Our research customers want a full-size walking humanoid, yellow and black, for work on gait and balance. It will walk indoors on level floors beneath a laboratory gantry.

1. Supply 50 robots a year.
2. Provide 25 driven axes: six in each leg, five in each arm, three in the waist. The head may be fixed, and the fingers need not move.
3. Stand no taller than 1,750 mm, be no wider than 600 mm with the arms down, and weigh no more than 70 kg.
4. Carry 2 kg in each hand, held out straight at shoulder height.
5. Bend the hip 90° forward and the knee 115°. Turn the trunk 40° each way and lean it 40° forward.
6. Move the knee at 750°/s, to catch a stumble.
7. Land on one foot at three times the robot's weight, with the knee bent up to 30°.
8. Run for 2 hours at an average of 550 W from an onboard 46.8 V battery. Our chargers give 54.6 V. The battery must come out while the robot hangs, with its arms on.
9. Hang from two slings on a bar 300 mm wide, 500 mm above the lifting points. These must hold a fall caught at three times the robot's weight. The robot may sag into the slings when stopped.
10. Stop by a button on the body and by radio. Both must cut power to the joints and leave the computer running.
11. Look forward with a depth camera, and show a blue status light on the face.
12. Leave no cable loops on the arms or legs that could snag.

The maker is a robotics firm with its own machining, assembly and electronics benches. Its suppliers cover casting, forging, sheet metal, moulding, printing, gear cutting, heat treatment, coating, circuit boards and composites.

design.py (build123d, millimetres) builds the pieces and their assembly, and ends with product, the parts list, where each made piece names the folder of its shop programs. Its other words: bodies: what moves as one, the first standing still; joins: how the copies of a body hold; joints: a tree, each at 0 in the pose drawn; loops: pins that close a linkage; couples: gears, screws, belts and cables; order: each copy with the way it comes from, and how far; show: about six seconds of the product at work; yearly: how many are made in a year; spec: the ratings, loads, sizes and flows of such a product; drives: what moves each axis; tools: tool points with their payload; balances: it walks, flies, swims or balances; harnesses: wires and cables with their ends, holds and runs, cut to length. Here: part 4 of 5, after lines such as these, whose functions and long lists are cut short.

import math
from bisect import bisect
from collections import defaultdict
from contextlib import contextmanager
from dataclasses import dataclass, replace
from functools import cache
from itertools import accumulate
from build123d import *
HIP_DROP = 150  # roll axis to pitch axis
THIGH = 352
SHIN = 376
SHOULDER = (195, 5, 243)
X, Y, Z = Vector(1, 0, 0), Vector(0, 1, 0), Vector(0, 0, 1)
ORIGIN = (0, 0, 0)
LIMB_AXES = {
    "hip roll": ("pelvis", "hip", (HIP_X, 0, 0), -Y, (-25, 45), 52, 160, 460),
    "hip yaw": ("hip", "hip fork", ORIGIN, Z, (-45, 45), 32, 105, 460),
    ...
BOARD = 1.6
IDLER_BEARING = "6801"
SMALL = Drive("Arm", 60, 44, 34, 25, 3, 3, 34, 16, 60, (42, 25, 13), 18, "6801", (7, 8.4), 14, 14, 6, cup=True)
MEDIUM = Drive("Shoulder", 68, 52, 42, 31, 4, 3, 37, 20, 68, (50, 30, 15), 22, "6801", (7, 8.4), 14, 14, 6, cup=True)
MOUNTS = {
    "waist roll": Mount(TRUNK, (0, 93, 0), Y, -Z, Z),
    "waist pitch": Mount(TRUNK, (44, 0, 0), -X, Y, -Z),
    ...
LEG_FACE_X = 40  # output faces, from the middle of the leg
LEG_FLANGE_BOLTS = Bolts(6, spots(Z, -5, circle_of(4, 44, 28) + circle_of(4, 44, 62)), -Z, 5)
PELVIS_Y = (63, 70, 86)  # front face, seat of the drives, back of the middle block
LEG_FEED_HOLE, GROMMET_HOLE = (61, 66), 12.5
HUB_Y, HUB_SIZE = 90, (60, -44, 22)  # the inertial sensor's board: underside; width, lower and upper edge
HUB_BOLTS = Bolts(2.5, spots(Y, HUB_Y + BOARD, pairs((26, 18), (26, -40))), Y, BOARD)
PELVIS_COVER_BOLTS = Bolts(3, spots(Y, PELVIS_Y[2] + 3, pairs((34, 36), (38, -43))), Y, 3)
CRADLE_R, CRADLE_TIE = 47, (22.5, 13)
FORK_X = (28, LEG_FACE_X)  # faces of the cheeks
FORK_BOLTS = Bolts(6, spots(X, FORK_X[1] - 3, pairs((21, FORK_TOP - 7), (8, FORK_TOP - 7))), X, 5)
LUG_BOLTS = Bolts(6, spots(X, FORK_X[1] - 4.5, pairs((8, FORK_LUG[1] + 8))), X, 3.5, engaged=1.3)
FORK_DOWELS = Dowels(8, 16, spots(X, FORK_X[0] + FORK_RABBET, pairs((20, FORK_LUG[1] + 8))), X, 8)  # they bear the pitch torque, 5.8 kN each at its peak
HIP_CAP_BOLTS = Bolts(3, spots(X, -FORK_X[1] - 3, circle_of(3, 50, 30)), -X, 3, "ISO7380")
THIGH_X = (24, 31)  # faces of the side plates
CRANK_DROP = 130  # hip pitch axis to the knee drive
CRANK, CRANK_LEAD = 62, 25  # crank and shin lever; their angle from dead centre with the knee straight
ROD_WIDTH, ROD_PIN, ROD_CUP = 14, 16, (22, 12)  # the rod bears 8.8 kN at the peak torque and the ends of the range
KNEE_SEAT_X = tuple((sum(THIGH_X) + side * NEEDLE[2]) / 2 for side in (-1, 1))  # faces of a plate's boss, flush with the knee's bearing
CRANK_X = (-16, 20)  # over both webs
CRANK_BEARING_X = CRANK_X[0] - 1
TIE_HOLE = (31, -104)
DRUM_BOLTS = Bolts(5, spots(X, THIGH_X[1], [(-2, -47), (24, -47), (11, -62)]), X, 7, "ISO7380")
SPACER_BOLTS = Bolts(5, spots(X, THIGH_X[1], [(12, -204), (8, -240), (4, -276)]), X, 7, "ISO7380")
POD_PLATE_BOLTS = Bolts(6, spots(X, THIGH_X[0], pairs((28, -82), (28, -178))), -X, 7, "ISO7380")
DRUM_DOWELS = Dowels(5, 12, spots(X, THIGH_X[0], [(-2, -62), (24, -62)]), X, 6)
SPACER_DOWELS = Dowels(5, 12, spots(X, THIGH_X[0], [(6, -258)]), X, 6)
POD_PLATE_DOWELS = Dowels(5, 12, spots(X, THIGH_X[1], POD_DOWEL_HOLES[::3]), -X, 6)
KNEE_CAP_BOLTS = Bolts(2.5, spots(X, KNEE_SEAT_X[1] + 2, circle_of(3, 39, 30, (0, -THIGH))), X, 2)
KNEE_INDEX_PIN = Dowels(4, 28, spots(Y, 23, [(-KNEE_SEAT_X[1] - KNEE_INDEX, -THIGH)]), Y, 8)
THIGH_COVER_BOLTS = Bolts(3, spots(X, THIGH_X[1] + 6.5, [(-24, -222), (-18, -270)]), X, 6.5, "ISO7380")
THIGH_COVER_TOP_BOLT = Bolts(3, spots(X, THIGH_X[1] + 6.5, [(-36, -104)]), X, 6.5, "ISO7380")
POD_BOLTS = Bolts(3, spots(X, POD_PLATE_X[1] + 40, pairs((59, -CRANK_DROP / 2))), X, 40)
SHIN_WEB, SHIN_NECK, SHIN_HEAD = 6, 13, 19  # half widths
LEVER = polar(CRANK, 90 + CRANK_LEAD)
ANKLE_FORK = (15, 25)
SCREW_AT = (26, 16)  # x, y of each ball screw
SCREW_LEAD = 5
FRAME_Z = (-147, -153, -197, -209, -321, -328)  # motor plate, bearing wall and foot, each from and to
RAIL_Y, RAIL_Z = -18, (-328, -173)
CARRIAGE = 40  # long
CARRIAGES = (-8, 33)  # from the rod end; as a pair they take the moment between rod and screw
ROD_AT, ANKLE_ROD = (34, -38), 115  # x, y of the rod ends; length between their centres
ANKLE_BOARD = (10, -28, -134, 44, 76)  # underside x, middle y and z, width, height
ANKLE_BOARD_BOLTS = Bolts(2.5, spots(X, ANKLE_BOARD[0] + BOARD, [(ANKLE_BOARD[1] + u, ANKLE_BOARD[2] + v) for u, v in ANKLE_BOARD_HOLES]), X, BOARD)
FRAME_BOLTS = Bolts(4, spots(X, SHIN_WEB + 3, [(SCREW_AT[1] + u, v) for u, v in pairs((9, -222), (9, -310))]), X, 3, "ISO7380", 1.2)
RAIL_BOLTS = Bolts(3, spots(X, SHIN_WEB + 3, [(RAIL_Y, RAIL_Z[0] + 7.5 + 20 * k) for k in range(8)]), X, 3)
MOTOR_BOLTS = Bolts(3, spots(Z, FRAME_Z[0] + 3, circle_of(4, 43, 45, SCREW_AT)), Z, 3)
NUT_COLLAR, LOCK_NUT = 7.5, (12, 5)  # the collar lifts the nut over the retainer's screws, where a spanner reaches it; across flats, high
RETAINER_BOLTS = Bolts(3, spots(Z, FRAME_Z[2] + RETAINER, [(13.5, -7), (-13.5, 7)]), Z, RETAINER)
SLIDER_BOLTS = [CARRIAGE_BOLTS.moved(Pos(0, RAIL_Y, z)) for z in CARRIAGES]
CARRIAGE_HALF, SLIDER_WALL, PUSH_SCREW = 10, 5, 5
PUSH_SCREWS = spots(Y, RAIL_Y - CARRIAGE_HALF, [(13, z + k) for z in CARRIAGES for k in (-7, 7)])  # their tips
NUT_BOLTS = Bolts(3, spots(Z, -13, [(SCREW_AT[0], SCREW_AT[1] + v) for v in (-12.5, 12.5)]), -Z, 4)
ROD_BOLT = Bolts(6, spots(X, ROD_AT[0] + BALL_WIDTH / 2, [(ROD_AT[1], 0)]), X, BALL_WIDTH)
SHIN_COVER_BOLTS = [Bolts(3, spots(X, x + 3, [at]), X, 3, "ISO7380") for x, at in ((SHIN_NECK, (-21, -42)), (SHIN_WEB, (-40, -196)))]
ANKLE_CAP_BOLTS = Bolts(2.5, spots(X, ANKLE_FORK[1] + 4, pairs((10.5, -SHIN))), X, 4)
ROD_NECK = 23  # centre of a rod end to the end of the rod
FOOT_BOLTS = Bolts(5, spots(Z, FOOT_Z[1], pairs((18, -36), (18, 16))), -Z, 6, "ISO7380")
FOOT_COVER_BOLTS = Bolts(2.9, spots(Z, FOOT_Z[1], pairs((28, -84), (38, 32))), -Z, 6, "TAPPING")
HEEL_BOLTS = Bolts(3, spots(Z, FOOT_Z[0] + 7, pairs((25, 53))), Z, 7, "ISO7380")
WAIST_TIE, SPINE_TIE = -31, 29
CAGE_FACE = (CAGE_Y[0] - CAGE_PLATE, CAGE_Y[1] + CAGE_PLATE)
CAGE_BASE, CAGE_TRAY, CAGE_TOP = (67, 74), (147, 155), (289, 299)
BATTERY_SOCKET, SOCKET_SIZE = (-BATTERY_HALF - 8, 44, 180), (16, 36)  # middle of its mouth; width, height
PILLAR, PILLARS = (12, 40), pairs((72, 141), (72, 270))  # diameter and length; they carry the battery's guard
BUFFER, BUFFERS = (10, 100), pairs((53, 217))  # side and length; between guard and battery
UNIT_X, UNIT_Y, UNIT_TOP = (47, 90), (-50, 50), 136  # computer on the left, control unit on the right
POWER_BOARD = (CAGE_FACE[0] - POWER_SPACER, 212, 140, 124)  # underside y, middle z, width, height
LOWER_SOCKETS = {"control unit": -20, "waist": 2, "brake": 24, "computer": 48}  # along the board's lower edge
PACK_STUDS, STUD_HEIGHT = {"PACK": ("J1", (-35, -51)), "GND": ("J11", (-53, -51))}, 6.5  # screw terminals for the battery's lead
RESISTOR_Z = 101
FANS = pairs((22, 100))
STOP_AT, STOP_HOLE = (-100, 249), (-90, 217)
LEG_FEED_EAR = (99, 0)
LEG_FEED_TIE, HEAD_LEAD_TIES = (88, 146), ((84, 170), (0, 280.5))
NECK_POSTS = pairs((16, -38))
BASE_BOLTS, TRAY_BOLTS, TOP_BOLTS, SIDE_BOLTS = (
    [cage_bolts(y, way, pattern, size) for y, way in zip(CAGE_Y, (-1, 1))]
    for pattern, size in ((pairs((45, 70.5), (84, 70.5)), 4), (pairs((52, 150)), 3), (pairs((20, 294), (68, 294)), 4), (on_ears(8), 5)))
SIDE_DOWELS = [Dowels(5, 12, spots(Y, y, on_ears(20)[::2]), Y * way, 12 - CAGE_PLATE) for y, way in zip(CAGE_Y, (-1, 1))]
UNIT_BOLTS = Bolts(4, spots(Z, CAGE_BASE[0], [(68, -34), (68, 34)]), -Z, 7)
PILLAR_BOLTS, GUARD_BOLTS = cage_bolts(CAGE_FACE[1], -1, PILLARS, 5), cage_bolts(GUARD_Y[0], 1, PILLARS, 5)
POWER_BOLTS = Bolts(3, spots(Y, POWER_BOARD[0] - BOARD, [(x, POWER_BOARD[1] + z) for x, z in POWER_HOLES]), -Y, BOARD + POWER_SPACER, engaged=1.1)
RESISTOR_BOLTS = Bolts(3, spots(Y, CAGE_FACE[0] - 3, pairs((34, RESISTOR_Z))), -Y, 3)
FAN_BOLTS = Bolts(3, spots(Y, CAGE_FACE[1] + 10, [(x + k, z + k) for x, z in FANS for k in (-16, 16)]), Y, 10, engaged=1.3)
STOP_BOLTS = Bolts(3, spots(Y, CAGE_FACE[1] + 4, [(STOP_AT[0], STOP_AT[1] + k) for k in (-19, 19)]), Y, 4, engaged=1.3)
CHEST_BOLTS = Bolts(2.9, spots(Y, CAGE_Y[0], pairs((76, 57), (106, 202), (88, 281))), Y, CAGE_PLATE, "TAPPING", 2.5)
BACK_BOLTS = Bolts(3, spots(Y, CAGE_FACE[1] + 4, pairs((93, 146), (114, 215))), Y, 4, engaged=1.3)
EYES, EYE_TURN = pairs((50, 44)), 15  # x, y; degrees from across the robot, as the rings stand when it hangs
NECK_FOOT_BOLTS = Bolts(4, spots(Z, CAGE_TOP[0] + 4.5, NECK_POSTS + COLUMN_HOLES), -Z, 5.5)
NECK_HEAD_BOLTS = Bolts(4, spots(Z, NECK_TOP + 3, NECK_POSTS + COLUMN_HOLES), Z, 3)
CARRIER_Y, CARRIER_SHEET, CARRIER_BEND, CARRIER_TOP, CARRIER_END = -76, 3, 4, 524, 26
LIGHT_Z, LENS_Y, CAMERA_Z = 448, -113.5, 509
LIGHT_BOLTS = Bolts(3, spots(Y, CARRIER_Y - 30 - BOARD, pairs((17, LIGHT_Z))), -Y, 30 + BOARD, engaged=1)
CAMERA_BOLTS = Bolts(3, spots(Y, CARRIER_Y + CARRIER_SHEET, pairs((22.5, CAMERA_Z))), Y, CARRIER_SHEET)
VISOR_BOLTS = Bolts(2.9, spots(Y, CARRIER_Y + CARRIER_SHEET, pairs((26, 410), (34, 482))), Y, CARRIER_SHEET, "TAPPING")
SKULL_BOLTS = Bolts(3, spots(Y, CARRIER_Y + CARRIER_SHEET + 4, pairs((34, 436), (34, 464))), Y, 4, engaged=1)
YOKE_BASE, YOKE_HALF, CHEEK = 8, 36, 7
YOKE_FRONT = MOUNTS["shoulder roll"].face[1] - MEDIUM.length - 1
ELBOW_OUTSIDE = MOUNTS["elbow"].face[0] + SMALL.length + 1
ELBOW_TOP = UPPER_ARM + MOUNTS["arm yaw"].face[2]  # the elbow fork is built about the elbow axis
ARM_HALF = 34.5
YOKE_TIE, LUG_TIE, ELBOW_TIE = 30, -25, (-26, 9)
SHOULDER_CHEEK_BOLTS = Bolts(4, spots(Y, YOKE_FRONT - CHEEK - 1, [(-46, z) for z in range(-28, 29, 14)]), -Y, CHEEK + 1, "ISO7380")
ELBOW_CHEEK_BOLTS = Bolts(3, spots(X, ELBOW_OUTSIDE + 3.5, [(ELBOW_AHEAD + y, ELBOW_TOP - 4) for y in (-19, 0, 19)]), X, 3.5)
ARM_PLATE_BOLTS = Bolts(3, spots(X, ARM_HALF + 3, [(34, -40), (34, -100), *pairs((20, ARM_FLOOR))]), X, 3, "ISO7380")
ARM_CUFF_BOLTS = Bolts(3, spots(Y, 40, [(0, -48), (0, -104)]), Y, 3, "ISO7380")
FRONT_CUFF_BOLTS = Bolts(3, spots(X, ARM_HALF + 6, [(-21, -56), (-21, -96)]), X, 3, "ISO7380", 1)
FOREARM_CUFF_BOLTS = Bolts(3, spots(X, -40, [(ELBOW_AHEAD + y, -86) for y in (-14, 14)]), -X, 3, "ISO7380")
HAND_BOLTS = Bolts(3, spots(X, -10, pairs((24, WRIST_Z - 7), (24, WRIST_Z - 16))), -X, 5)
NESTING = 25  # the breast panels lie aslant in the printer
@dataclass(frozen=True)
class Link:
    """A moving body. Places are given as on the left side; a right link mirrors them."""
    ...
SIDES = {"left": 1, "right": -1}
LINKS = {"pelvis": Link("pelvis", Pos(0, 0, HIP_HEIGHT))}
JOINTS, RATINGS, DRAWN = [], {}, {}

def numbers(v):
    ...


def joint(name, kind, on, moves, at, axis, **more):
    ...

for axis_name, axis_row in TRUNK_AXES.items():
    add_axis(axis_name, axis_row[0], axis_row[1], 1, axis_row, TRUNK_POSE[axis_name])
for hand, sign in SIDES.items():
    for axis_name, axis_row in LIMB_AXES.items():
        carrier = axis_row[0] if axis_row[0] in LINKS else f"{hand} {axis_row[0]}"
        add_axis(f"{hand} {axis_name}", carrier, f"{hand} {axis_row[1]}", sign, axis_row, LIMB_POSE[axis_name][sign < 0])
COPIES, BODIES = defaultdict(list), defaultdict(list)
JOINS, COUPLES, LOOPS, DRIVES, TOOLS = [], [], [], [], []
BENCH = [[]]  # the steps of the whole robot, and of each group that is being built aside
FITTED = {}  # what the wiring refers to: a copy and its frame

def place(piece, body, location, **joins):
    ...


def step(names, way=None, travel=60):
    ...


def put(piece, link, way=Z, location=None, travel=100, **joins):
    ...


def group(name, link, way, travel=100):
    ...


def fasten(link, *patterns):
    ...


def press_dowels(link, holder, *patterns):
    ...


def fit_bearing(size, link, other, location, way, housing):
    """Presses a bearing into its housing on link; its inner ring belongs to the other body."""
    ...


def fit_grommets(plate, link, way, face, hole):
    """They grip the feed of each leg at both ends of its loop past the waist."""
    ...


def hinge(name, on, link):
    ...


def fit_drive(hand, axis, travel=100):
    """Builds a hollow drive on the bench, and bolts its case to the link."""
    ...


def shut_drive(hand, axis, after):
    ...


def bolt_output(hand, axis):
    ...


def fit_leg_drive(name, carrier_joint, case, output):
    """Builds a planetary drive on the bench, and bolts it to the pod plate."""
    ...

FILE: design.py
def fit_ankle_drive(hand, side):
    """One ball screw drive with its rod, on one side of a shin."""
    shin, foot = (Link(link.name, link.frame, side) for link in (LINKS[f"{hand} shin"], LINKS[f"{hand} foot"]))
    outer = side == SIDES[hand]
    name = f"{hand} {'outer' if outer else 'inner'} ankle"
    low = foot.point((*ROD_AT, 0))
    x, y, z = (shin.frame.inverse() * Pos(low)).position
    height = z + math.sqrt(ANKLE_ROD**2 - (x - side * ROD_AT[0]) ** 2 - (y - ROD_AT[1]) ** 2)
    slider = Link(f"{name} slider", shin.at((0, 0, height)), side)
    spindle = Link(f"{name} screw", shin.at((*SCREW_AT, 0)))
    carriages = [place("Guide carriage", slider.name, slider.turned((0, RAIL_Y, z))) for z in CARRIAGES]
    step([place("Guide rail", shin.name, shin.turned((0, RAIL_Y, 0))), *carriages], shin.way(X))
    for heads, run in ((RAIL_BOLTS.heads[4:], RAIL_Z[0] + CARRIAGE / 2 - CARRIAGES[0]), (RAIL_BOLTS.heads[:4], RAIL_Z[1] - CARRIAGE / 2 - CARRIAGES[1])):
        fasten(shin, replace(RAIL_BOLTS, heads=heads))
        BENCH[-1][-1]["aside"] = {carriage: numbers(shin.way(Z) * (run - height)) for carriage in carriages}  # run to the rail's other end
    with group(f"{name} drive", shin, X):
        frame = Link(shin.name, shin.turned((*SCREW_AT, 0)))
        put("Screw frame", frame)
        outer_race = place("Bearing 30-6 outer ring", shin.name, spindle.at((0, 0, FRAME_Z[2] - 9)))
        race = place("Bearing 30-6 inner ring", spindle.name, spindle.at((0, 0, FRAME_Z[2] - 9)))
        step([outer_race, race], shin.way(Z), 80)
        put("Bearing retainer", frame, X)
        fasten(frame, RETAINER_BOLTS)
        put(f"{shin.hand} slider", slider, -Y)
        thread, ball_nut = place("Ball screw", spindle.name, spindle.frame, press=race), place("Ball nut", slider.name, slider.at((*SCREW_AT, 0)))
        step([thread, ball_nut], shin.way(-Z), 180)
        fasten(slider, NUT_BOLTS)
        put("Nut collar", spindle, Z, spindle.at((0, 0, FRAME_Z[2])))
        lock = Link(spindle.name, spindle.seat((0, 0, FRAME_Z[2] + NUT_COLLAR), Z, Y * -side))
        put("Fine nut M6", lock)
        put("Fine nut set screw", lock, Y, lock.seat((0, LOCK_NUT[0] / 2, LOCK_NUT[1] / 2), Y), 30)
        coupling = put("Coupling", spindle, Z, spindle.at((0, 0, -181)), clamp=thread)
        motor = place("Ankle motor", shin.name, spindle.at((0, 0, FRAME_Z[0])))
        rotor = place("Ankle rotor", spindle.name, spindle.at((0, 0, FRAME_Z[0])), clamp=coupling)
        step([motor, rotor], shin.way(Z))
        fasten(shin, MOTOR_BOLTS)
    fasten(shin, FRAME_BOLTS)
    step([place("Set screw M3x5", slider.name, slider.seat(tip - Y * PUSH_SCREW, -Y)) for tip in PUSH_SCREWS], shin.way(-Y), 20)
    fasten(slider, *SLIDER_BOLTS)
    board = Link(shin.name, shin.seat(ANKLE_BOARD[:3], X, Y * side))
    FITTED[name], FITTED[f"{name} motor"] = (put("Ankle driver", board), board), (motor, shin)
    fasten(shin, ANKLE_BOARD_BOLTS)
    high = slider.point((*ROD_AT, 0))
    along = (high - low).normalized()
    rod = Link(f"{name} rod", Plane(high, shin.way(Y).cross(along), along).location)
    with group(rod.name, shin, X):
        put("Ankle rod", rod)
        for end, link in ((rod, slider), (Link(rod.name, rod.at((0, 0, -ANKLE_ROD)) * Rot(180, 0, 0)), foot)):
            put("Thin nut M6", end, Z, end.at((0, 0, -ROD_NECK)))
            step([place("Rod end", rod.name, end.frame), place("Rod end ball", link.name, link.seat((*ROD_AT, 0), X))], end.way(Z))
    fasten(slider, ROD_BOLT)
    fasten(foot, ROD_BOLT)
    joint(slider.name, "slide", shin.name, slider.name, slider.point((SHIN_WEB + 4, RAIL_Y, 0)), shin.way(Z))
    joint(rod.name, "ball", slider.name, rod.name, high, along)
    hinge(spindle.name, shin.name, spindle)
    LOOPS.append({"between": [rod.name, foot.name], "type": "ball", "at": numbers(low), "axis": numbers(foot.way(X))})
    COUPLES.append({"follows": spindle.name, "drive": slider.name, "ratio": -360 / SCREW_LEAD, "between": [thread, ball_nut], "unit": True})
    # Both motors drive both axes: together pitch, against each other roll. Each is listed under one
    axis, other = (f"{hand} ankle pitch", f"{hand} ankle roll")[:: 1 if outer else -1]
    DRIVES.append({"joint": axis, "by": [motor, rotor], "with": other, **RATINGS[axis]})

def build_shin(hand, rod, crank):
    thigh, shin, ankle, foot = (LINKS[f"{hand} {name}"] for name in ("thigh", "shin", "ankle", "foot"))
    frame = put("Shin frame", shin)
    put("Knee pin", shin, X, shin.seat(ORIGIN, X, -Z), press=frame)
    for way in (X, -X):
        put("Knee thrust ring", thigh, way, thigh.seat((0, 0, -THIGH), way))
    with group(rod.name, rod, Z):
        bar = put("Knee rod", rod)
        for z in (0, CRANK_DROP - THIGH):
            put("Needle bush 16", rod, X, rod.seat((-ROD_CUP[1] / 2, 0, z), X), press=bar)
        with group(crank.name, crank, -Z):
            arm = put("Knee crank", crank, -X, crank.turned())
            put("Crank journal", crank, -X, crank.seat((CRANK_X[1], 0, 0), -X), press=arm)
        put("Rod pin", crank, -X, crank.seat((CRANK_X[0], 0, CRANK), X), press=arm)
    put("Rod pin", shin, X, shin.seat((-18, *LEVER), X), press=frame)
    with group(f"{hand} ankle", shin, -Z):
        bracket, cross = put("Foot bracket", foot), put("Ankle cross", ankle)
        for way in (Y, -Y):
            put("Needle bush 10", foot, way, foot.seat(way * ANKLE_FORK[0], way), press=bracket)
            put("Ankle pin", ankle, way, ankle.seat(way * 5, way), press=cross)
        put("Foot shaft", foot, X, foot.seat((0, ROD_AT[1], 0), X), press=bracket)
    for way in (X, -X):
        put("Needle bush 10", shin, way, shin.seat(way * ANKLE_FORK[0] - Z * SHIN, way), press=frame)
        put("Ankle pin", ankle, way, ankle.seat(way * 5, way), press=cross)
    put("Ankle cap", shin, -X, shin.seat((-ANKLE_FORK[1], 0, -SHIN), -X, Z))
    fasten(shin, ANKLE_CAP_BOLTS.mirrored())
    for side in (1, -1):
        fit_ankle_drive(hand, side)
    with group(f"{hand} foot", foot, -Z):
        plate = put("Foot plate", foot)
        put("Foot cover", foot)
        fasten(foot, FOOT_COVER_BOLTS, HEEL_BOLTS)
    fasten(foot, FOOT_BOLTS)
    put("Sole", foot, -Z, glue=plate)


def build_leg(hand):
    hip, fork, thigh, shin = (LINKS[f"{hand} {name}"] for name in ("hip", "hip fork", "thigh", "shin"))
    fork = Link(fork.name, fork.at((0, 0, -HIP_DROP)), fork.side)
    lever = CRANK_LEAD + DRAWN[f"{hand} knee"]
    crank = Link(f"{hand} knee crank", thigh.at((0, 0, -CRANK_DROP)) * Rot(lever, 0, 0), thigh.side)
    rod = Link(f"{hand} knee rod", crank.at((0, 0, CRANK)) * Rot(-lever, 0, 0), thigh.side)
    across = thigh.way(X) * thigh.side
    joint(crank.name, "hinge", thigh.name, crank.name, crank.point((LEG_FACE_X + 8, 0, 0)), across)
    joint(rod.name, "hinge", crank.name, rod.name, rod.point(), across)
    LOOPS.append({"between": [rod.name, shin.name], "at": numbers(shin.point((0, *LEVER))), "axis": numbers(across)})
    put("Hip cradle", hip, -Y)
    bolt_output(hand, "hip roll")
    fit_drive(hand, "hip yaw")
    with group(fork.name, fork, -Z):
        bracket = put("Hip fork", fork, Z, fork.turned())
        race = fit_bearing("6804", fork, thigh.name, fork.seat((-FORK_X[0], 0, 0), -X), X, bracket)
        press_dowels(fork, bracket, FORK_DOWELS)
    bolt_output(hand, "hip yaw")

    def side_plate(side):
        middle = sum(THIGH_X) / 2
        plate = put("Thigh plate", thigh, X, thigh.at((side * middle, 0, 0)) * Pos(-middle, 0, 0))
        FITTED[f"{hand} thigh plate"] = plate, thigh
        put("Needle bearing 20", thigh, X * thigh.side, thigh.seat((side * KNEE_SEAT_X[0], 0, -THIGH), X * side), press=plate)
        return plate

    with group(f"{hand} leg", thigh, X):
        pod = Link(thigh.name, thigh.turned())
        press_dowels(pod, put("Pod plate", pod), POD_PLATE_DOWELS)
        for axis, z, driven, turned_by in (("hip pitch", 0, fork, f"{hand} hip pitch"), ("knee", -CRANK_DROP, crank, crank.name)):
            case = Link(thigh.name, thigh.seat((LEG_FACE_X, 0, z), X, Z if z else -Z))
            fit_leg_drive(f"{hand} {axis}", turned_by, case, Link(driven.name, driven.seat((LEG_FACE_X, 0, 0), X, Z)))
        flange_bolts = LEG_FLANGE_BOLTS.moved(Plane((LEG_FACE_X, 0, 0), Z, X).location)
        put("Hip cheek", fork, -X, fork.turned())
        fasten(fork, flange_bolts)
        with group(f"{hand} thigh frame", thigh, -X):
            side_plate(1)
            with group(f"{hand} thigh drum", thigh, -X):
                drum = put("Thigh drum", thigh)
                press_dowels(thigh, drum, DRUM_DOWELS, DRUM_DOWELS.mirrored())
                put("Hip pin", thigh, -X, thigh.seat(ORIGIN, -X), press=[drum, race])
            with group(f"{hand} thigh spacer", thigh, -X):
                press_dowels(thigh, put("Thigh spacer", thigh), SPACER_DOWELS, SPACER_DOWELS.mirrored())
            fasten(thigh, DRUM_BOLTS, SPACER_BOLTS)
        fasten(thigh, POD_PLATE_BOLTS)
        with group(f"{hand} shin", thigh, -X, 150):
            build_shin(hand, rod, crank)
        fasten(crank, flange_bolts)
        with group(f"{hand} inner thigh plate", thigh, -X):
            plate, seat = side_plate(-1), thigh.seat((CRANK_BEARING_X, 0, -CRANK_DROP), -X)
            holder = put("Crank bearing holder", thigh, X, seat, press=plate)
            put("Needle bearing 20", thigh, X, seat, press=holder)
        fasten(thigh, DRUM_BOLTS.mirrored(), SPACER_BOLTS.mirrored())
    FITTED[f"{hand} leg"] = fasten(fork, FORK_BOLTS, LUG_BOLTS), fork


def cover_leg(hand):
    thigh, shin, fork = LINKS[f"{hand} thigh"], LINKS[f"{hand} shin"], FITTED[f"{hand} leg"][1]
    put("Hip cap", fork, -X, fork.turned(), 30)
    fasten(fork, HIP_CAP_BOLTS)
    put(f"{thigh.hand} pod base", thigh, X)
    put("Pod lid", thigh, X, thigh.turned())
    fasten(thigh, POD_BOLTS)
    put(f"{thigh.hand} thigh front", thigh, -Y)
    under_pod = [numbers(thigh.way(move)) for move in ((0, 14, -20), (0, 20, -8), (0, 100, 0))]
    BENCH[-1].append({"put": [place(f"{thigh.hand} thigh rear", thigh.name, thigh.frame)], "path": under_pod})
    fasten(thigh, THIGH_COVER_BOLTS, THIGH_COVER_BOLTS.mirrored(), THIGH_COVER_TOP_BOLT.mirrored())
    for piece, side, bolts in (("Knee cap", 1, KNEE_CAP_BOLTS), ("Knee cable cap", -1, KNEE_CAP_BOLTS.mirrored())):
        cap = put(piece, thigh, X * side, thigh.seat((side * KNEE_SEAT_X[1], 0, -THIGH), X * side, Z), 40)
        fasten(thigh, bolts)
    press_dowels(thigh, cap, KNEE_INDEX_PIN)
    put("Shin cover", shin, -Y)
    fasten(shin, *SHIN_COVER_BOLTS, *[bolts.mirrored() for bolts in SHIN_COVER_BOLTS])


def build_trunk():
    waist, spine, torso = (LINKS[name] for name in ("waist", "spine", "torso"))
    put("Waist yoke", waist, -Y)
    bolt_output("", "waist roll")
    fit_drive("", "waist pitch")
    with group("spine", spine, X):
        fit_grommets(put("Cage base", torso), torso, Z, CAGE_BASE[1], LEG_FEED_EAR)
        fit_drive("", "waist yaw")
        for piece, side in (("Computer", 1), ("Control unit", -1)):
            put(piece, torso, Z, torso.at((side * UNIT_BOLTS.heads[0].X, 0, CAGE_BASE[1])))
        fasten(torso, UNIT_BOLTS, UNIT_BOLTS.mirrored())
        put("Spine yoke", spine, -Z)
        bolt_output("", "waist yaw")
    shut_drive("", "waist pitch", bolt_output("", "waist pitch"))
    put("Cage front", torso, -Y)
    put("Battery tray", torso, Y, travel=150)
    with group("neck", torso, Z):
        put("Cage top", torso)
        for x, y in NECK_POSTS:
            put("Neck post", torso, Z, torso.at((x, y, CAGE_TOP[1])))
        put("Neck column", torso)
        fasten(torso, NECK_FOOT_BOLTS)
    for hand, side in SIDES.items():
        half = Link(torso.name, torso.frame, side)
        with group(f"{hand} shoulder", torso, Y, 150):
            press_dowels(half, put("Shoulder plate", half, X, half.turned(SHOULDER, Y)), *SIDE_DOWELS)
            fit_drive(hand, "shoulder pitch")
    fasten(torso, BASE_BOLTS[0], TRAY_BOLTS[0], TOP_BOLTS[0], SIDE_BOLTS[0])
    with group("cage back", torso, Y):
        put("Cage back", torso, Y)
        step([place("Guard pillar", torso.name, torso.seat((x, CAGE_FACE[1], z), Y)) for x, z in PILLARS], torso.way(Y))
        fasten(torso, PILLAR_BOLTS)
    fasten(torso, BASE_BOLTS[1], TRAY_BOLTS[1], TOP_BOLTS[1], SIDE_BOLTS[1])
    step([place("Lifting eye", torso.name, torso.seat((x, y, CAGE_TOP[1]), Z, X.rotate(Axis.Z, math.copysign(EYE_TURN, x)))) for x, y in EYES], torso.way(Z))
    for piece, pattern in (("Fan", FANS), ("Stop button", [STOP_AT])):
        step([place(piece, torso.name, torso.seat((x, CAGE_FACE[1], z), Y, -X)) for x, z in pattern], torso.way(Y))
    put("Braking resistor", torso, -Y)
    fasten(torso, FAN_BOLTS, STOP_BOLTS, RESISTOR_BOLTS)
    build_head()
    step([place("Spacer 13", torso.name, torso.seat((p.X, CAGE_FACE[0], p.Z), -Y)) for p in POWER_BOLTS.heads], torso.way(-Y))
    board = Link(torso.name, torso.seat((0, *POWER_BOARD[:2]), -Y, X))
    FITTED["power"] = put("Power board", board), board
    put("Battery", torso, Y, travel=180)
    with group("battery guard", torso, Y):
        guard = put("Battery guard", torso)
        step([place("Battery buffer", torso.name, torso.at((x, 0, z)), glue=guard) for x, z in BUFFERS], torso.way(-Y))
    FITTED["trunk"] = fasten(torso, POWER_BOLTS, GUARD_BOLTS), torso
    with group("chest cover", torso, -Y, 260):
        chest = [put("Chest shell", torso)]
        chest.append(put("Chest yoke", torso, -Y, glue=chest))
        put("Collar", torso, (Z * 0.6 - Y).normalized(), glue=chest)
        for hand, side in SIDES.items():
            put(f"{hand.title()} front armhole trim", torso, X * side, glue=chest)
            put(f"{hand.title()} breast panel", torso, (X * side - Y).normalized(), torso.frame * Rot(0, -side * NESTING, 0), glue=chest)
    fasten(torso, CHEST_BOLTS)


def build_head():
    torso = LINKS["torso"]
    with group("head carrier", torso, Z):
        put("Head carrier", torso)
        put("Depth camera", torso, -Y)
        step([place("Spacer 30", torso.name, torso.seat((p.X, CARRIER_Y, p.Z), -Y)) for p in LIGHT_BOLTS.heads], torso.way(-Y))
        FITTED["light"] = put("Light board", torso, -Y, torso.seat((0, CARRIER_Y - 30, LIGHT_Z), -Y, X)), torso
        fasten(torso, CAMERA_BOLTS, LIGHT_BOLTS)
    FITTED["head"] = fasten(torso, NECK_HEAD_BOLTS), torso
    with group("face", torso, -Y, 200):
        visor = put("Visor", torso)
        put("Light lens", torso, -Y, torso.seat((0, LENS_Y, LIGHT_Z), -Y), glue=visor)
        for hand, side in SIDES.items():
            for piece in ("head rim", "head panel"):
                put(f"{hand.title()} {piece}", torso, X * side, glue=visor)
    fasten(torso, VISOR_BOLTS)
    put("Rear head shell", torso, Y, travel=200)
    fasten(torso, SKULL_BOLTS)


def build_arm(hand):
    shoulder, upper, fork, forearm, wrist = (LINKS[f"{hand} {name}"] for name in ("shoulder", "upper arm", "elbow fork", "forearm", "hand"))
    fork = Link(fork.name, fork.at(LIMB_AXES["elbow"][2]), fork.side)
    put("Shoulder yoke", shoulder, X, shoulder.turned(about=Y))
    FITTED[f"{hand} shoulder yoke"] = bolt_output(hand, "shoulder pitch"), shoulder
    with group(upper.name, upper, -Y):
        put("Upper arm", upper)
        fit_drive(hand, "arm yaw", 200)
        fit_drive(hand, "shoulder roll")
        put("Upper arm plate", upper, X, upper.at((ARM_HALF + 1.5, 0, 0)) * Pos(-ARM_HALF - 1.5, 0, 0))
        fasten(upper, ARM_PLATE_BOLTS)
    stub = shut_drive(hand, "shoulder roll", bolt_output(hand, "shoulder roll"))
    with group(f"{hand} shoulder cheek", shoulder, -Y):
        cheek = put("Shoulder cheek", shoulder, X, shoulder.turned(about=Y))
        JOINS.append([stub, fit_bearing(IDLER_BEARING, shoulder, upper.name, shoulder.seat((0, YOKE_FRONT, 0), -Y), Y, cheek), "press"])
    FITTED[f"{hand} shoulder"] = fasten(shoulder, SHOULDER_CHEEK_BOLTS), shoulder
    put(f"{fork.hand} elbow fork", fork, -Z)
    bolt_output(hand, "arm yaw")
    with group(forearm.name, forearm, X):
        put(f"{forearm.hand} forearm", forearm)
        fit_drive(hand, "forearm twist", 160)
        fit_drive(hand, "elbow")
    stub = shut_drive(hand, "elbow", bolt_output(hand, "elbow"))
    with group(f"{hand} elbow cheek", fork, X):
        cheek = put(f"{fork.hand} elbow cheek", fork)
        JOINS.append([stub, fit_bearing(IDLER_BEARING, fork, forearm.name, fork.seat((ELBOW_OUTSIDE, 0, 0), X), -X, cheek), "press"])
    FITTED[f"{hand} arm"] = fasten(fork, ELBOW_CHEEK_BOLTS), fork
    put("Wrist", wrist, -Z, wrist.turned())
    bolt_output(hand, "forearm twist")
    put("Rear arm cuff", upper, Y, travel=60)
    put(f"{upper.hand} front arm cuff", upper, -Y, travel=70)
    fasten(upper, ARM_CUFF_BOLTS, FRONT_CUFF_BOLTS)
    put(f"{forearm.hand} forearm cuff", forearm, -Z, travel=160)
    fasten(forearm, FOREARM_CUFF_BOLTS)
    TOOLS.append({"on": put(f"{wrist.hand} hand", wrist, -Z), "at": numbers(wrist.point((-18, 0, -215))), "payload_kg": 2})
    fasten(wrist, HAND_BOLTS)


def build_robot():
    pelvis, torso = LINKS["pelvis"], LINKS["torso"]
    fit_grommets(put("Pelvis", pelvis), pelvis, Y, PELVIS_Y[1], LEG_FEED_HOLE)
    FITTED["pelvis"] = put("Pelvis board", pelvis, Y, pelvis.seat((0, HUB_Y, 0), Y, -X)), pelvis
    fasten(pelvis, HUB_BOLTS)
    fit_drive("", "waist roll")
    for hand in SIDES:
        fit_drive(hand, "hip roll")
    for hand in SIDES:
        build_leg(hand)
        cover_leg(hand)
    build_trunk()
    for hand in SIDES:
        build_arm(hand)
    put("Pelvis cover", pelvis, Y)
    fasten(pelvis, PELVIS_COVER_BOLTS)
    with group("back cover", torso, Y, 150):
        back = put("Back cover", torso)
        for hand, side in SIDES.items():
            put(f"{hand.title()} rear armhole trim", torso, X * side, glue=back)
    fasten(torso, BACK_BOLTS)


build_robot()

# ---------------------------------------------------------------- Wiring
# Battery rail, 46.8 V (54.6 full): pack with its own protection, switch and 100 A fuse, keyed SB50, AWG6, 80 A main fuse on the power board; 12 A when walking.
# Drive rail, +48V: behind two DC relays in series. Each coil runs through its own contact of the stop button and of the radio stop, and so does the precharge relay's.
#   Above 56.5 V a chopper sends braking energy into the resistor. A timer drops one relay if it stays on, and the resistor's thermal switch the other. Five fused branches:
#   each arm 10 A on 2 x AWG20, and on 2 x AWG22 through the joints: shoulder pitch, shoulder roll, arm yaw, elbow and twist driver in a chain;
#   waist 20 A on 3 x AWG20: yaw, pitch and roll driver, then the pelvis board with the inertial sensor;
#   each leg 35 A on 5 x AWG20: hip roll, hip yaw, hip pitch and knee driver; from there each ankle driver 10 A on 2 x AWG20.
# The motors' peak currents flow between driver and stator. The computer adds up what the drivers measure, and at any voltage holds each branch, and the sum of all,
#   to three quarters of its fuse without end, and to twice that for the 0.3 s of a push-off. Every fuse on these rails breaks 1000 A at 58 V.
# Logic rail, 12 V 3.5 A, behind its own 2 A fuse, stays on at a stop: 4 A fuse for the computer, which feeds camera, light and both fans; 1.5 A for control unit and stop loops.
# In a drive's tube the wires lie loose, between the grommet in its driver and a tie beyond the joint. They are tied untwisted with the joint in the middle of its range:
#   1500 degrees a metre each way at shoulder pitch, half of what they bear. Outside the tubes they run in braid.
# Each branch is one 10BASE-T1S line of six nodes at most, on a twisted pair with 100 ohms at the computer and on the last board.
# Stators are soldered into their drivers, which carry both encoders; the ankle motors plug in with their own leads. The joints have no brakes.
PACK_VOLTS, PACK_AMPS, LEG_AMPS = 46.8, 60, 25
ARM_BUS = ("+48V", "+48V", "BUS_P", "GND", "GND", "BUS_N")
LEG_BUS = (*["+48V"] * 5, "BUS_P", *["GND"] * 5, "BUS_N")
WAIST_BUS = ("", "", *["+48V"] * 3, "BUS_P", "", "", *["GND"] * 3, "BUS_N")
ANKLE_FEED = ("OUTER_48V", "OUTER_48V", "INNER_48V", "INNER_48V", "BUS_P", *["GND"] * 4, "BUS_N")
ANKLE_BUS = ("+48V", "+48V", "BUS_P", "BUS_P", "GND", "GND", "BUS_N", "BUS_N")
MOTOR_LEAD = ("U", "V", "W", "+3V3", "ANGLE_CLOCK", "U", "V", "W", "GND", "ANGLE_DATA")
BRANCHES = {"LEFT_LEG": "J8", "LEFT_ARM": "J2", "RIGHT_ARM": "J3", "RIGHT_LEG": "J9", "WAIST": "J4"}  # and their sockets on the power board
COMPUTER_LEAD = ("COMPUTER_12V", *[f"{branch}_P" for branch in BRANCHES], "GND", *[f"{branch}_N" for branch in BRANCHES])
CONTROL_LEAD = ("STOP_12V", "STOP_A", "STOP_B", "SENSE_A", "GND", "COIL_A", "COIL_B", "SENSE_B")
STOP_LEAD = ("STOP_12V", "STOP_A", "STOP_12V", "STOP_B")
THERMAL_LEAD = ("COIL_A", "COIL_A_COOL")
PIGTAILS = {"Arm": 8, "Shoulder": 12, "Waist": 22, "Hip": 30}  # from a driver's inner socket to its grommet
HARNESSES = []


def plug(name, ref, **more):
    return {"board": FITTED[name][0], "ref": ref, "fitted_in_place": True, "keyed": "label", **more}


def outer(name):
    return plug(name, "J1", after=FITTED[f"{name} open"][0])


def inner(name):
    """The socket under a drive's cap, plugged before the cap goes on."""
    return plug(name, "J2", after=FITTED[f"{name} open"][0])


def terminal(copy, by, link, at, out, row=X):
    return {"on": copy, "by": by, "at": numbers(link.point(at)), "out": numbers(link.way(out)), "row": numbers(link.way(row))}


def via(link, *points):
    return [numbers(link.point(p)) for p in points]


def into(name):
    """Up the tube of a drive from its output face, and through the grommet to its inner socket."""
    size, (copy, case) = MOUNTS[name.removeprefix("left ").removeprefix("right ")].size, FITTED[f"{name} grommet"]
    hold = {"by": copy, "at": numbers(case.point((0, 0, size.board + BOARD / 2))), "along": numbers(case.way(Z))}
    return *via(case, (0, 0, 2)), hold, PIGTAILS[size.name]


def out_of(name, length):
    """The same way back, and the free length on from the grommet."""
    mouth, hold, pigtail = into(name)
    return pigtail, hold, length, mouth


def tie(piece, link, at, along, **more):
    copy = next(name for name in BODIES[link.name] if name.startswith(piece))
    return {"tie": copy, "at": numbers(link.point(at)), "along": numbers(link.way(along)), **more}


def grommet(link, at, along):
    left, right = (name for name in BODIES[link.name] if name.startswith("Cable grommet"))
    return {"by": left if link.side > 0 else right, "at": numbers(link.point(at)), "along": numbers(link.way(along))}


def conductors(nets, amps, start="a", end="b", pins=None, gauge=20):
    """A wire for each net, from the same pin or from those given."""
    kinds = {"48V": f"AWG{gauge} red", "12V": "AWG22 yellow", "GND": f"AWG{gauge} black", "U": "AWG20 brown", "V": "AWG20 orange", "W": "AWG20 violet", "N": "AWG26 blue"}
    wires = []
    for k, net in enumerate(nets, 1):
        if net:
            job = net.split(">")[-1].split("_")[-1].lstrip("+")
            kind = kinds.get(job, "AWG26 white") + " PTFE flex" + " twisted pair" * (job in ("P", "N"))
            wires.append([net, f"{start}.{pins[k - 1] if pins else k}", f"{end}.{k}", kind, 0.15 if "26" in kind else amps])
    return wires


def branch_nets(branch, nets):
    """What the nets of a bus are called on the power board."""
    return [net.replace("+", f"{branch}_").replace("BUS", branch) for net in nets]


def feed(branch, drive, nets, amps, *way):
    """From the power board to the first drive of a branch."""
    names = [net if net == own else f"{own}>{net}" for own, net in zip(branch_nets(branch, nets), nets)]
    lead(drive, "trunk", plug("power", BRANCHES[branch]), outer(drive), conductors(names, amps), *way)


def harness(name, after, ends, wires, *runs):
    """Runs: names of ends, free lengths, points and holds. A cover lies on the stretch in which it is named."""
    holds, stretches = [], []
    for run in runs:
        stretches.append({"via": []})
        for k, item in enumerate(run):
            if item in ("braid", "ties"):
                stretches[-1]["cover"] = item
            elif isinstance(item, dict):
                holds += [item] * (item not in holds)
                stretches[-1]["via"].append(f"h{holds.index(item)}")
                if 0 < k < len(run) - 1:
                    stretches.append({"via": [f"h{holds.index(item)}"]})
            else:
                stretches[-1]["via"].append(item)
    HARNESSES.append({"name": name, "after": FITTED[after][0], "ends": ends, "holds": {f"h{k}": hold for k, hold in enumerate(holds)}, "wires": wires, "runs": stretches})


def lead(name, after, start, end, wires, *way):
    harness(name, after, {"a": start, "b": end}, wires, ["a", *way, "b"])


def wire_arm(hand):
    torso, fork = Link("torso", LINKS["torso"].frame, SIDES[hand]), FITTED[f"{hand} arm"][1]
    yoke, upper, forearm = (LINKS[f"{hand} {name}"] for name in ("shoulder", "upper arm", "forearm"))
    pitch, roll, yaw, elbow, twist = (f"{hand} {axis}" for axis in list(LIMB_AXES)[6:])
    lug, cheek = MOUNTS["shoulder roll"].face[1] + YOKE_BASE + 2.2, MOUNTS["elbow"].face[0] - CHEEK - 2.2
    feed(f"{hand.upper()}_ARM", pitch, ARM_BUS, 3.75, 70, *via(torso, (90, -74, 236), (92, -60, 238), (78, -47, 242)))
    lead(roll, f"{roll} open", inner(pitch), inner(roll), conductors(ARM_BUS, 2.5, gauge=22),
         *out_of(pitch, 110), *via(yoke, (-42, 3, 0), (-39.5, 14, 0)), tie("Shoulder yoke", yoke, (-39.8, YOKE_TIE, 0), Y, after=FITTED[f"{hand} shoulder yoke"][0]),
         44, "braid", *via(yoke, (-38, lug - 7, 0), (-32, lug + 1, 0)), tie("Shoulder yoke", yoke, (LUG_TIE, lug, 0), X),
         105, *via(yoke, (-8, lug + 1.5, 0), (-1, lug - 3, 0)), *into(roll))
    lead(yaw, f"{hand} shoulder", outer(roll), outer(yaw), conductors(ARM_BUS, 2), 65, *via(upper, (-5, -25, -50), (-20, -37, -56), (-23, -38, -68)))
    lead(elbow, f"{elbow} open", inner(yaw), inner(elbow), conductors(ARM_BUS, 1.5, gauge=22),
         *out_of(yaw, 105), *via(fork, (-3, 14.5, 45), (-12, 12, 43)), tie(f"{fork.hand} elbow fork", fork, (*ELBOW_TIE, ELBOW_TOP - 10.2), -X),
         50, "braid", *via(fork, (-42, 4, 37), (cheek + 5, 1, 33), (cheek - 1, 0, 27)), tie(f"{fork.hand} elbow fork", fork, (cheek, 0, 18), -Z),
         95, *via(fork, (cheek - 1.5, 0, 7), (cheek + 3, 0, 1)), *into(elbow))
    lead(twist, f"{hand} arm", outer(elbow), outer(twist), conductors(ARM_BUS, 1), 55, *via(forearm, (20, 44, -24), (23, 54, -34), (22, 54, -43)))


def wire_leg(hand):
    (pelvis, torso), fork = (Link(name, LINKS[name].frame, SIDES[hand]) for name in ("pelvis", "torso")), FITTED[f"{hand} leg"][1]
    hip, thigh, shin = (LINKS[f"{hand} {name}"] for name in ("hip", "thigh", "shin"))
    roll, yaw, pitch, knee = (f"{hand} {axis}" for axis in list(LIMB_AXES)[:4])
    done, wires, (x, z) = f"{hand} leg", conductors(LEG_BUS, 4.5), LEG_FEED_HOLE
    first, second = ("J1", "J2")[:: SIDES[hand]]
    feed(f"{hand.upper()}_LEG", roll, LEG_BUS, 5, 72, *via(torso, (92, -75, 186), (98, -62, 163)), tie("Cage front", torso, (98.3, -58, LEG_FEED_TIE[1]), -Z),
         106, *via(torso, (99, -46, 118), (99, -8, 94)), grommet(torso, (*LEG_FEED_EAR, sum(CAGE_BASE) / 2), -Z),
         215, *via(torso, (93, -12, 30), (84, -2, -15), (70, 35, -26), (60, 70, -18)), grommet(pelvis, (x, sum(PELVIS_Y[:2]) / 2, z), Y),
         85, *via(pelvis, (56, 95, 68), (48, 122, 63)))
    lead(yaw, done, inner(roll), outer(yaw), wires, *out_of(roll, 112), *via(hip, (-3, 47, 1), (-11, 44.5, 6)), tie("Hip cradle", hip, (-CRADLE_TIE[0], 44.5, CRADLE_TIE[1]), X.rotate(Axis.Y, -150)),
         118, "braid", *via(hip, (-48, 30, 18), (-59, -8, 14), (-53, -28, 14.5)))
    lead(pitch, done, inner(yaw), plug(pitch, first), wires,
         *out_of(yaw, 135), *via(fork, (-6, 0, 76), (-24, 0, 66)), tie("Hip fork", fork, (-29.5, 0, 48), -Z),
         304, *via(fork, (-36, 0, 29), (-49, 0, 19), (-50, 0, 6), (-38, 0, 0)), *via(thigh, (2, 0, 0), (14, 8, -5), (14, 30, -17), (20, 44, -34), (32, 44, -60), (50, 45, -65),
                                                                                (85, 45, -62), (104, 38, -54)))
    lead(knee, done, plug(pitch, second), plug(knee, first), wires, 60, *via(thigh, (105, -40, -65)))
    split = tie("Shin frame", shin, (0, 4.5, -30), -Z)
    ends = {"a": plug(knee, "J4"), "b": plug(f"{hand} outer ankle", "J1"), "c": plug(f"{hand} inner ankle", "J1")}
    upper, middle, lower = (tie(FITTED[f"{hand} thigh plate"][0], thigh, (-33.5, y, z), -Z) for y, z in ((38, TIE_HOLE[1]), (21, -194), (4, -300)))
    ankle_wires = (conductors((*["OUTER_48V>+48V"] * 2, "BUS_P", "", "GND", "GND", "BUS_N"), 4, pins=(1, 2, 5, 0, 6, 7, 10))
                   + conductors((*["INNER_48V>+48V"] * 2, "", "", "GND", "GND"), 4, end="c", pins=(3, 4, 0, 0, 8, 9))
                   + conductors(("", "", "BUS_P", "", "", "", "BUS_N"), 0, "b", "c", (0, 0, 4, 0, 0, 0, 8)))  # the pair goes on from the outer driver
    harness(f"{hand} ankles", done, ends, ankle_wires,
            ["a", 220, "ties", *via(thigh, (105, 10, -64), (103, 34, -72), (85, 44, -69), (50, 44, -69), (0, 45, -70), (-29, 43, -79)), upper],
            [upper, 96, middle, 111, *via(thigh, (-35, 18, -240), (-35, 13, -276)), lower,
             132, *via(thigh, (-39.5, 0, -338), (-37, 0, -350)), *via(shin, (-10, 0, 0), (0, 0, -12)), split],
            *[[split, 85 + 7 * side * shin.side, *via(shin, (side * 12, -2, -40), (side * 18, -12, -51), (side * 17, -28 - 11 * side * shin.side, -76)), end] for side, end in ((1, "b"), (-1, "c"))])
    for name in (f"{hand} outer ankle", f"{hand} inner ankle"):
        motor, half = FITTED[f"{name} motor"]
        lead(f"{name} motor", done, terminal(motor, "lead", half, (SCREW_AT[0], -0.5, -58), -Y, X), plug(name, "J2"), conductors(MOTOR_LEAD, 2.5),
             58 - 7 * half.side, *via(half, (26, -14, -60), (20, -28 + 10 * half.side, -76)))


def wire_trunk():
    pelvis, waist, spine, torso = (LINKS[name] for name in ("pelvis", "waist", "spine", "torso"))
    wires, front, back = conductors(WAIST_BUS, 4), *UNIT_Y
    ends = {net: plug("power", ref, by="ring M5", out=numbers(torso.way(-Z)), row=numbers(torso.way(-Y))) for net, (ref, _) in PACK_STUDS.items()}
    ends["a"] = {**terminal("Battery-1", "SB50", torso, BATTERY_SOCKET, -Y, Z), "amps": 120}  # the plug's rating with AWG6
    fork = {"at": numbers(torso.point((-56, -87, 99))), "along": numbers(torso.way((X + Z).normalized()))}
    harness("battery", "trunk", ends, [["GND", "a.1", "GND.1", "AWG6 black silicone", PACK_AMPS], ["PACK", "a.2", "PACK.1", "AWG6 red silicone", PACK_AMPS]],
            ["a", 190, "braid", *via(torso, (-100, -14, 168), (-114, -42, 136), (-104, -78, 108), (-78, -90, 92)), fork], [fork, 49, "GND"], [fork, 53, "PACK"])
    lead("computer", "trunk", terminal("Computer-1", "Nano-Fit 2x6", torso, (60, front, 96), -Y), plug("power", "J5"), conductors(COMPUTER_LEAD, 2.8),
         70, *via(torso, (57, -76, 102), (49, -78, 124)))
    lead("control unit", "trunk", terminal("Control unit-1", "Nano-Fit 2x4", torso, (-58, front, 90), -Y), plug("power", "J6"),
         conductors(CONTROL_LEAD, 0.3), 105, *via(torso, (-50, -78, 88), (-26, -86, 100), (-20, -79, 126)))
    lead("stop button", "trunk", terminal("Stop button-1", "screw", torso, (STOP_AT[0], 76, STOP_AT[1] - 14), -Z), plug("power", "J7"),
         [[net, f"a.{k}", f"b.{k}", "AWG24 yellow", 0.2] for k, net in enumerate(STOP_LEAD, 1)],
         255, "ties", *via(torso, (-95, 74, 220), (STOP_HOLE[0], 60, STOP_HOLE[1]), (-98, 36, 208), (-104, 5, 202), (-105, -38, 218), (-104, -58, 246), (-90, -82, 256), (-64, -94, 256)))
    lead("braking resistor", "trunk", terminal("Braking resistor-1", "lead", torso, (LOWER_SOCKETS["brake"] - 2, -70, RESISTOR_Z + 15), Z), plug("power", "J10"),
         [[net, f"a.{k}", f"b.{k}", "AWG16 white silicone", 5] for k, net in enumerate(("BRAKE_LOW", "BRAKE"), 1)], 27)
    lead("thermal switch", "trunk", terminal("Braking resistor-1", "lead", torso, (24, CAGE_FACE[0] - 16, RESISTOR_Z + 8), -Y), plug("power", "J12"),
         [[net, f"a.{k}", f"b.{k}", "AWG24 white PTFE", 0.2] for k, net in enumerate(THERMAL_LEAD, 1)], 95, *via(torso, (30, -92, 122), (50, -100, 160)))
    for k, (x, z) in enumerate(FANS):
        lead(f"fan {k + 1}", "trunk", terminal(f"Fan-{k + 1}", "lead", torso, (x, 67, z + 20), Z), terminal("Computer-1", "JST PH 2", torso, (60 + 14 * k, back, 116), Y),
             [["+12V", "a.1", "b.1", "AWG28 red", 0.1], ["GND", "a.2", "b.2", "AWG28 black", 0.1]], 65 + 70 * k, *via(torso, (x + 10, 68, 130 + 6 * k), (56 + 14 * k, 70, 123 + 3 * k)))
    feed("WAIST", "waist yaw", WAIST_BUS, 5, 50, *via(torso, (1, -74, 133), (0, -64, 134), (0, -56, 143)))
    lead("waist pitch", "waist pitch open", inner("waist yaw"), inner("waist pitch"), wires,
         *out_of("waist yaw", 125), *via(spine, (5, 0, 48.5)), tie("Spine yoke", spine, (28, 0, 48.2), X),
         52, "braid", *via(spine, (52, 0, 47.5), (61, 0, 42)), tie("Spine yoke", spine, (59, 0, SPINE_TIE), -Z),
         132, *via(spine, (60, 0, 11), (54, 0, 2)), *into("waist pitch"))
    lead("waist roll", "waist pitch open", outer("waist pitch"), inner("waist roll"), wires,
         42, "braid", *via(waist, (-46, 68, 0)), tie("Waist yoke", waist, (WAIST_TIE, 80, 0), X), 135, *via(waist, (-9, 79.5, 0), (-1, 85, 0)), *into("waist roll"))
    lead("pelvis", "left leg", outer("waist roll"), plug("pelvis", "J1"), wires, 65, *via(pelvis, (0, 146, 18), (0, 130, 6)))
    neck = via(torso, (2, -62, 300), (3, -48, 308), (3, -24, 314), (3, -20, 384), (2, -30, 405), (0, -74, 412))
    holds = [tie("Cage front", torso, (x, -63.5, z), Z) for x, z in HEAD_LEAD_TIES]
    split = {"at": numbers(torso.point((0, -86, 418))), "along": numbers(torso.way(Z - Y))}
    ends = {"usb": terminal("Computer-1", "USB-C", torso, (74, front, 118), -Y), "a": terminal("Computer-1", "JST PH 2", torso, (79, front, 100), -Y),
            "camera": terminal("Depth camera-1", "USB-C", torso, (0, -88, CAMERA_Z - 12.5), -Z), "b": plug("light", "J1")}
    harness("head", "head", ends, [["+12V", "a.1", "b.1", "AWG26 yellow", 0.05], ["GND", "a.2", "b.2", "AWG26 black", 0.05]],
            ["usb", 102, *via(torso, (77, -100, 132), (83, -78, 148)), holds[0], 148, *via(torso, (60, -65, 202), (14, -65, 245)), holds[1], 288, *neck, split, 61, "camera"],
            ["a", 88, *via(torso, (86, -68, 108), (86, -64, 150)), holds[0]], [split, 26, "b"])
    HARNESSES[-1]["cables"] = [{"kind": "USB cable", "d": 3.5, "from": "usb", "to": "camera", "amps": 0.7}]


wire_trunk()
for hand in SIDES:
    wire_arm(hand)
    wire_leg(hand)

# ---------------------------------------------------------------- Pieces: material and finish
FRAME, DARK_FRAME, BLACK_FRAME = (("aluminium 7075-T6", finish) for finish in ("anodised aluminium", "dark grey anodised aluminium", "#1a1a1a anodised aluminium"))

LIGHT, DARK_LIGHT, BLACK_LIGHT = (("aluminium 6061-T6", finish) for _, finish in (FRAME, DARK_FRAME, BLACK_FRAME))
SHEET = "aluminium 5052-H32", "aluminium"
STEEL = "alloy steel 42CrMo4", "blackened steel"
GEAR = "case-hardening steel 16MnCr5", "steel"
STAINLESS = "stainless steel 303", "stainless steel"
RUBBER = "rubber NR", "black rubber"
ACETAL = "acetal (POM)", "black plastic"
YELLOW, BLACK, PALE, GLOSS = (("PA12", f"{colour} paint") for colour in ("#dba000", "#0c0c0c", "#bcb8bf", "#3d3a40"))
LENS = "acrylic", "#2a3cff plastic"
PCB = "FR4", "green"


def made(folder, material, finish):
    return {"folder": folder, "material": material, "finish": finish}


def bought(name, grams=None, finish=None, **more):
    return {"bought": name, **({"grams": grams, "finish": finish} if grams else {}), **more}


def thread(d, pitch, start, end, male=False):
    return {"male": male, "d": d, "pitch": pitch, "from": list(start), "to": list(end)}


def copies(name, piece):
    return [location * piece for location in COPIES[name]]


PIECES = {
    "Pelvis": made("pelvis", *FRAME),
    "Crank bearing holder": made("crank_bearing_holder", *FRAME),
    "Hip fork": made("hip_fork", *FRAME),
    "Hip cheek": made("hip_cheek", *FRAME),
    "Thigh drum": made("thigh_drum", *FRAME),
    "Thigh plate": made("thigh_plate", *FRAME),
    "Thigh spacer": made("thigh_spacer", *FRAME),
    "Pod plate": made("pod_plate", *FRAME),
    "Knee crank": made("knee_crank", *FRAME),
    "Knee rod": made("knee_rod", *FRAME),
    "Shin frame": made("shin_frame", *FRAME),
    "Foot bracket": made("foot_bracket", *FRAME),
    "Waist yoke": made("waist_yoke", *FRAME),
    "Spine yoke": made("spine_yoke", *FRAME),
    "Shoulder plate": made("shoulder_plate", *FRAME),
    "Shoulder yoke": made("shoulder_yoke", *FRAME),
    "Shoulder cheek": made("shoulder_cheek", *FRAME),
    "Planet carrier": made("planet_carrier", *FRAME),
    "Carrier plate": made("carrier_plate", *FRAME),
    "Clamp ring": made("clamp_ring", *FRAME),
    "Bearing retainer": made("bearing_retainer", *FRAME),
    "Hip cradle": made("hip_cradle", *DARK_FRAME),
    "Foot plate": made("foot_plate", *BLACK_FRAME),
    "Hip cap": made("hip_cap", *DARK_LIGHT),
    "Knee cable cap": made("knee_cable_cap", *DARK_LIGHT),
    "Screw frame": made("screw_frame", *LIGHT),
    "Knee cap": made("knee_cap", *LIGHT),
    "Ankle cap": made("ankle_cap", *LIGHT),
    "Cage base": made("cage_base", *LIGHT),
    "Battery tray": made("battery_tray", *LIGHT),
    "Cage top": made("cage_top", *LIGHT),
    "Guard pillar": made("guard_pillar", *LIGHT),
    "Neck post": made("neck_post", *LIGHT),
    "Neck column": made("neck_column", *LIGHT),
    "Upper arm": made("upper_arm", *LIGHT),
    "Upper arm plate": made("upper_arm_plate", *LIGHT),
    "Wrist": made("wrist", *LIGHT),
    "Leg shield": made("leg_shield", *LIGHT),
    "Cage front": made("cage_front", *BLACK_LIGHT),
    "Cage back": made("cage_back", *BLACK_LIGHT),
    "Battery guard": made("battery_guard", *BLACK_LIGHT),
    "Leg housing": made("leg_housing", *BLACK_LIGHT),
    "Head carrier": made("head_carrier", *SHEET),
    "Left slider": made("left_slider", *FRAME),
    "Right slider": made("right_slider", *FRAME),
    "Left elbow fork": made("left_elbow_fork", *LIGHT),
    "Right elbow fork": made("right_elbow_fork", *LIGHT),
    "Left elbow cheek": made("left_elbow_cheek", *LIGHT),
    "Right elbow cheek": made("right_elbow_cheek", *LIGHT),
    "Left forearm": made("left_forearm", *LIGHT),
    "Right forearm": made("right_forearm", *LIGHT),
    "Hip pin": made("hip_pin", *STEEL),
    "Knee pin": made("knee_pin", *GEAR),
    "Foot shaft": made("foot_shaft", *STEEL),
    "Ankle cross": made("ankle_cross", *STEEL),
    "Rotor hub": made("rotor_hub", *STEEL),
    "Input carrier": made("input_carrier", *STEEL),
    "Ankle rod": made("ankle_rod", *STAINLESS),
    "Nut collar": made("nut_collar", *STAINLESS),
    "Ring gear": made("ring_gear", *GEAR),
    "Output planet gear": made("output_planet_gear", *GEAR),
    "Input planet gear": made("input_planet_gear", *GEAR),
    "Sun gear": made("sun_gear", *GEAR),
    "Input pinion": made("input_pinion", *GEAR),
    "Input planet pin": made("input_planet_pin", *GEAR),
    "Sole": made("sole", *RUBBER),
    "Knee thrust ring": made("knee_thrust_ring", *ACETAL),
    "Collar": made("collar", *YELLOW),
    "Pod lid": made("pod_lid", *YELLOW),
    "Shin cover": made("shin_cover", *YELLOW),
    "Foot cover": made("foot_cover", *YELLOW),
    "Rear arm cuff": made("rear_arm_cuff", *YELLOW),
    "Left pod base": made("left_pod_base", *YELLOW),
    "Right pod base": made("right_pod_base", *YELLOW),
    "Left head panel": made("left_head_panel", *YELLOW),
    "Right head panel": made("right_head_panel", *YELLOW),
    "Left breast panel": made("left_breast_panel", *YELLOW),
    "Right breast panel": made("right_breast_panel", *YELLOW),
    "Left thigh front": made("left_thigh_front", *YELLOW),
    "Right thigh front": made("right_thigh_front", *YELLOW),
    "Left front arm cuff": made("left_front_arm_cuff", *YELLOW),
    "Right front arm cuff": made("right_front_arm_cuff", *YELLOW),
    "Left forearm cuff": made("left_forearm_cuff", *YELLOW),
    "Right forearm cuff": made("right_forearm_cuff", *YELLOW),
    "Left hand": made("left_hand", *YELLOW),
    "Right hand": made("right_hand", *YELLOW),
    "Chest shell": made("chest_shell", *BLACK),
    "Chest yoke": made("chest_yoke", *BLACK),
    "Back cover": made("back_cover", *BLACK),
    "Pelvis cover": made("pelvis_cover", *BLACK),
    "Left thigh rear": made("left_thigh_rear", *BLACK),
    "Right thigh rear": made("right_thigh_rear", *BLACK),
    "Left head rim": made("left_head_rim", *PALE),
    "Right head rim": made("right_head_rim", *PALE),
    "Left front armhole trim": made("left_front_armhole_trim", *PALE),
    "Right front armhole trim": made("right_front_armhole_trim", *PALE),
    "Left rear armhole trim": made("left_rear_armhole_trim", *PALE),
    "Right rear armhole trim": made("right_rear_armhole_trim", *PALE),
    "Visor": made("visor", *GLOSS),
    "Rear head shell": made("rear_head_shell", *GLOSS),
    "Light lens": made("light_lens", *LENS),
    "Leg driver": made("leg_driver", *PCB),
    "Ankle driver": made("ankle_driver", *PCB),
    "Power board": made("power_board", *PCB),
    "Pelvis board": made("pelvis_board", *PCB),
    "Light board": made("light_board", *PCB),
    "Arm drive housing": made("arm_drive_housing", *LIGHT),
    "Arm drive shaft": made("arm_drive_shaft", *STEEL),
    "Arm drive shield": made("arm_drive_shield", *LIGHT),
    "Arm drive cap": made("arm_drive_cap", *LIGHT),
    "Arm drive stub cap": made("arm_drive_stub_cap", *LIGHT),
    "Arm driver": made("arm_driver", *PCB),
    "Arm drive stator": bought("frameless brushless motor 42 x 13, 48 V, 0.14 N m, 0.46 N m and 12 A peak", 76, "copper"),
    "Arm drive rotor": bought("frameless brushless motor 42 x 13, 48 V, 0.14 N m, 0.46 N m and 12 A peak", 15, "steel"),
    "Reducer 60-100 case": bought("hollow strain wave reducer 60 x 34, cup set size 14, 100:1, 36 N m repeated peak, 8500 rpm, with crossed roller bearing and lip seal", 180, "blackened steel"),
    "Reducer 60-100 output": bought("hollow strain wave reducer 60 x 34, cup set size 14, 100:1, 36 N m repeated peak, 8500 rpm, with crossed roller bearing and lip seal", 95, "steel", threads=SMALL.flange_bolts(0).threads(SMALL.wave - 1.5)),
    "Reducer 60-100 input": bought("hollow strain wave reducer 60 x 34, cup set size 14, 100:1, 36 N m repeated peak, 8500 rpm, with crossed roller bearing and lip seal", 25, "steel"),
    "Shoulder drive housing": made("shoulder_drive_housing", *DARK_LIGHT),
    "Shoulder drive shaft": made("shoulder_drive_shaft", *STEEL),
    "Shoulder drive shield": made("shoulder_drive_shield", *LIGHT),
    "Shoulder drive cap": made("shoulder_drive_cap", *DARK_LIGHT),
    "Shoulder drive stub cap": made("shoulder_drive_stub_cap", *DARK_LIGHT),
    "Shoulder driver": made("shoulder_driver", *PCB),
    "Shoulder drive stator": bought("frameless brushless motor 50 x 15, 48 V, 0.3 N m, 0.98 N m and 16 A peak", 118, "copper"),
    "Shoulder drive rotor": bought("frameless brushless motor 50 x 15, 48 V, 0.3 N m, 0.98 N m and 16 A peak", 24, "steel"),
    "Reducer 68-100 case": bought("hollow strain wave reducer 68 x 37, cup set size 17, 100:1, 70 N m repeated peak, 7300 rpm, with crossed roller bearing and lip seal", 265, "blackened steel"),
    "Reducer 68-100 output": bought("hollow strain wave reducer 68 x 37, cup set size 17, 100:1, 70 N m repeated peak, 7300 rpm, with crossed roller bearing and lip seal", 150, "steel", threads=MEDIUM.flange_bolts(0).threads(MEDIUM.wave - 1.5)),
    "Reducer 68-100 input": bought("hollow strain wave reducer 68 x 37, cup set size 17, 100:1, 70 N m repeated peak, 7300 rpm, with crossed roller bearing and lip seal", 45, "steel"),
    "Waist drive housing": made("waist_drive_housing", *DARK_LIGHT),
    "Waist drive shaft": made("waist_drive_shaft", *STEEL),
    "Waist drive shield": made("waist_drive_shield", *LIGHT),
    "Waist drive cap": made("waist_drive_cap", *DARK_LIGHT),
    "Waist driver": made("waist_driver", *PCB),
    "Waist drive stator": bought("frameless brushless motor 68 x 26, 48 V, 1.4 N m, 4.5 N m and 26 A peak", 350, "copper"),
    "Waist drive rotor": bought("frameless brushless motor 68 x 26, 48 V, 1.4 N m, 4.5 N m and 26 A peak", 95, "steel"),
    "Reducer 84-30 case": bought("hollow cycloidal reducer 84 mm, 30:1, 110 N m peak, with crossed roller bearing for 400 N m of tilt and lip seal", 350, "blackened steel"),
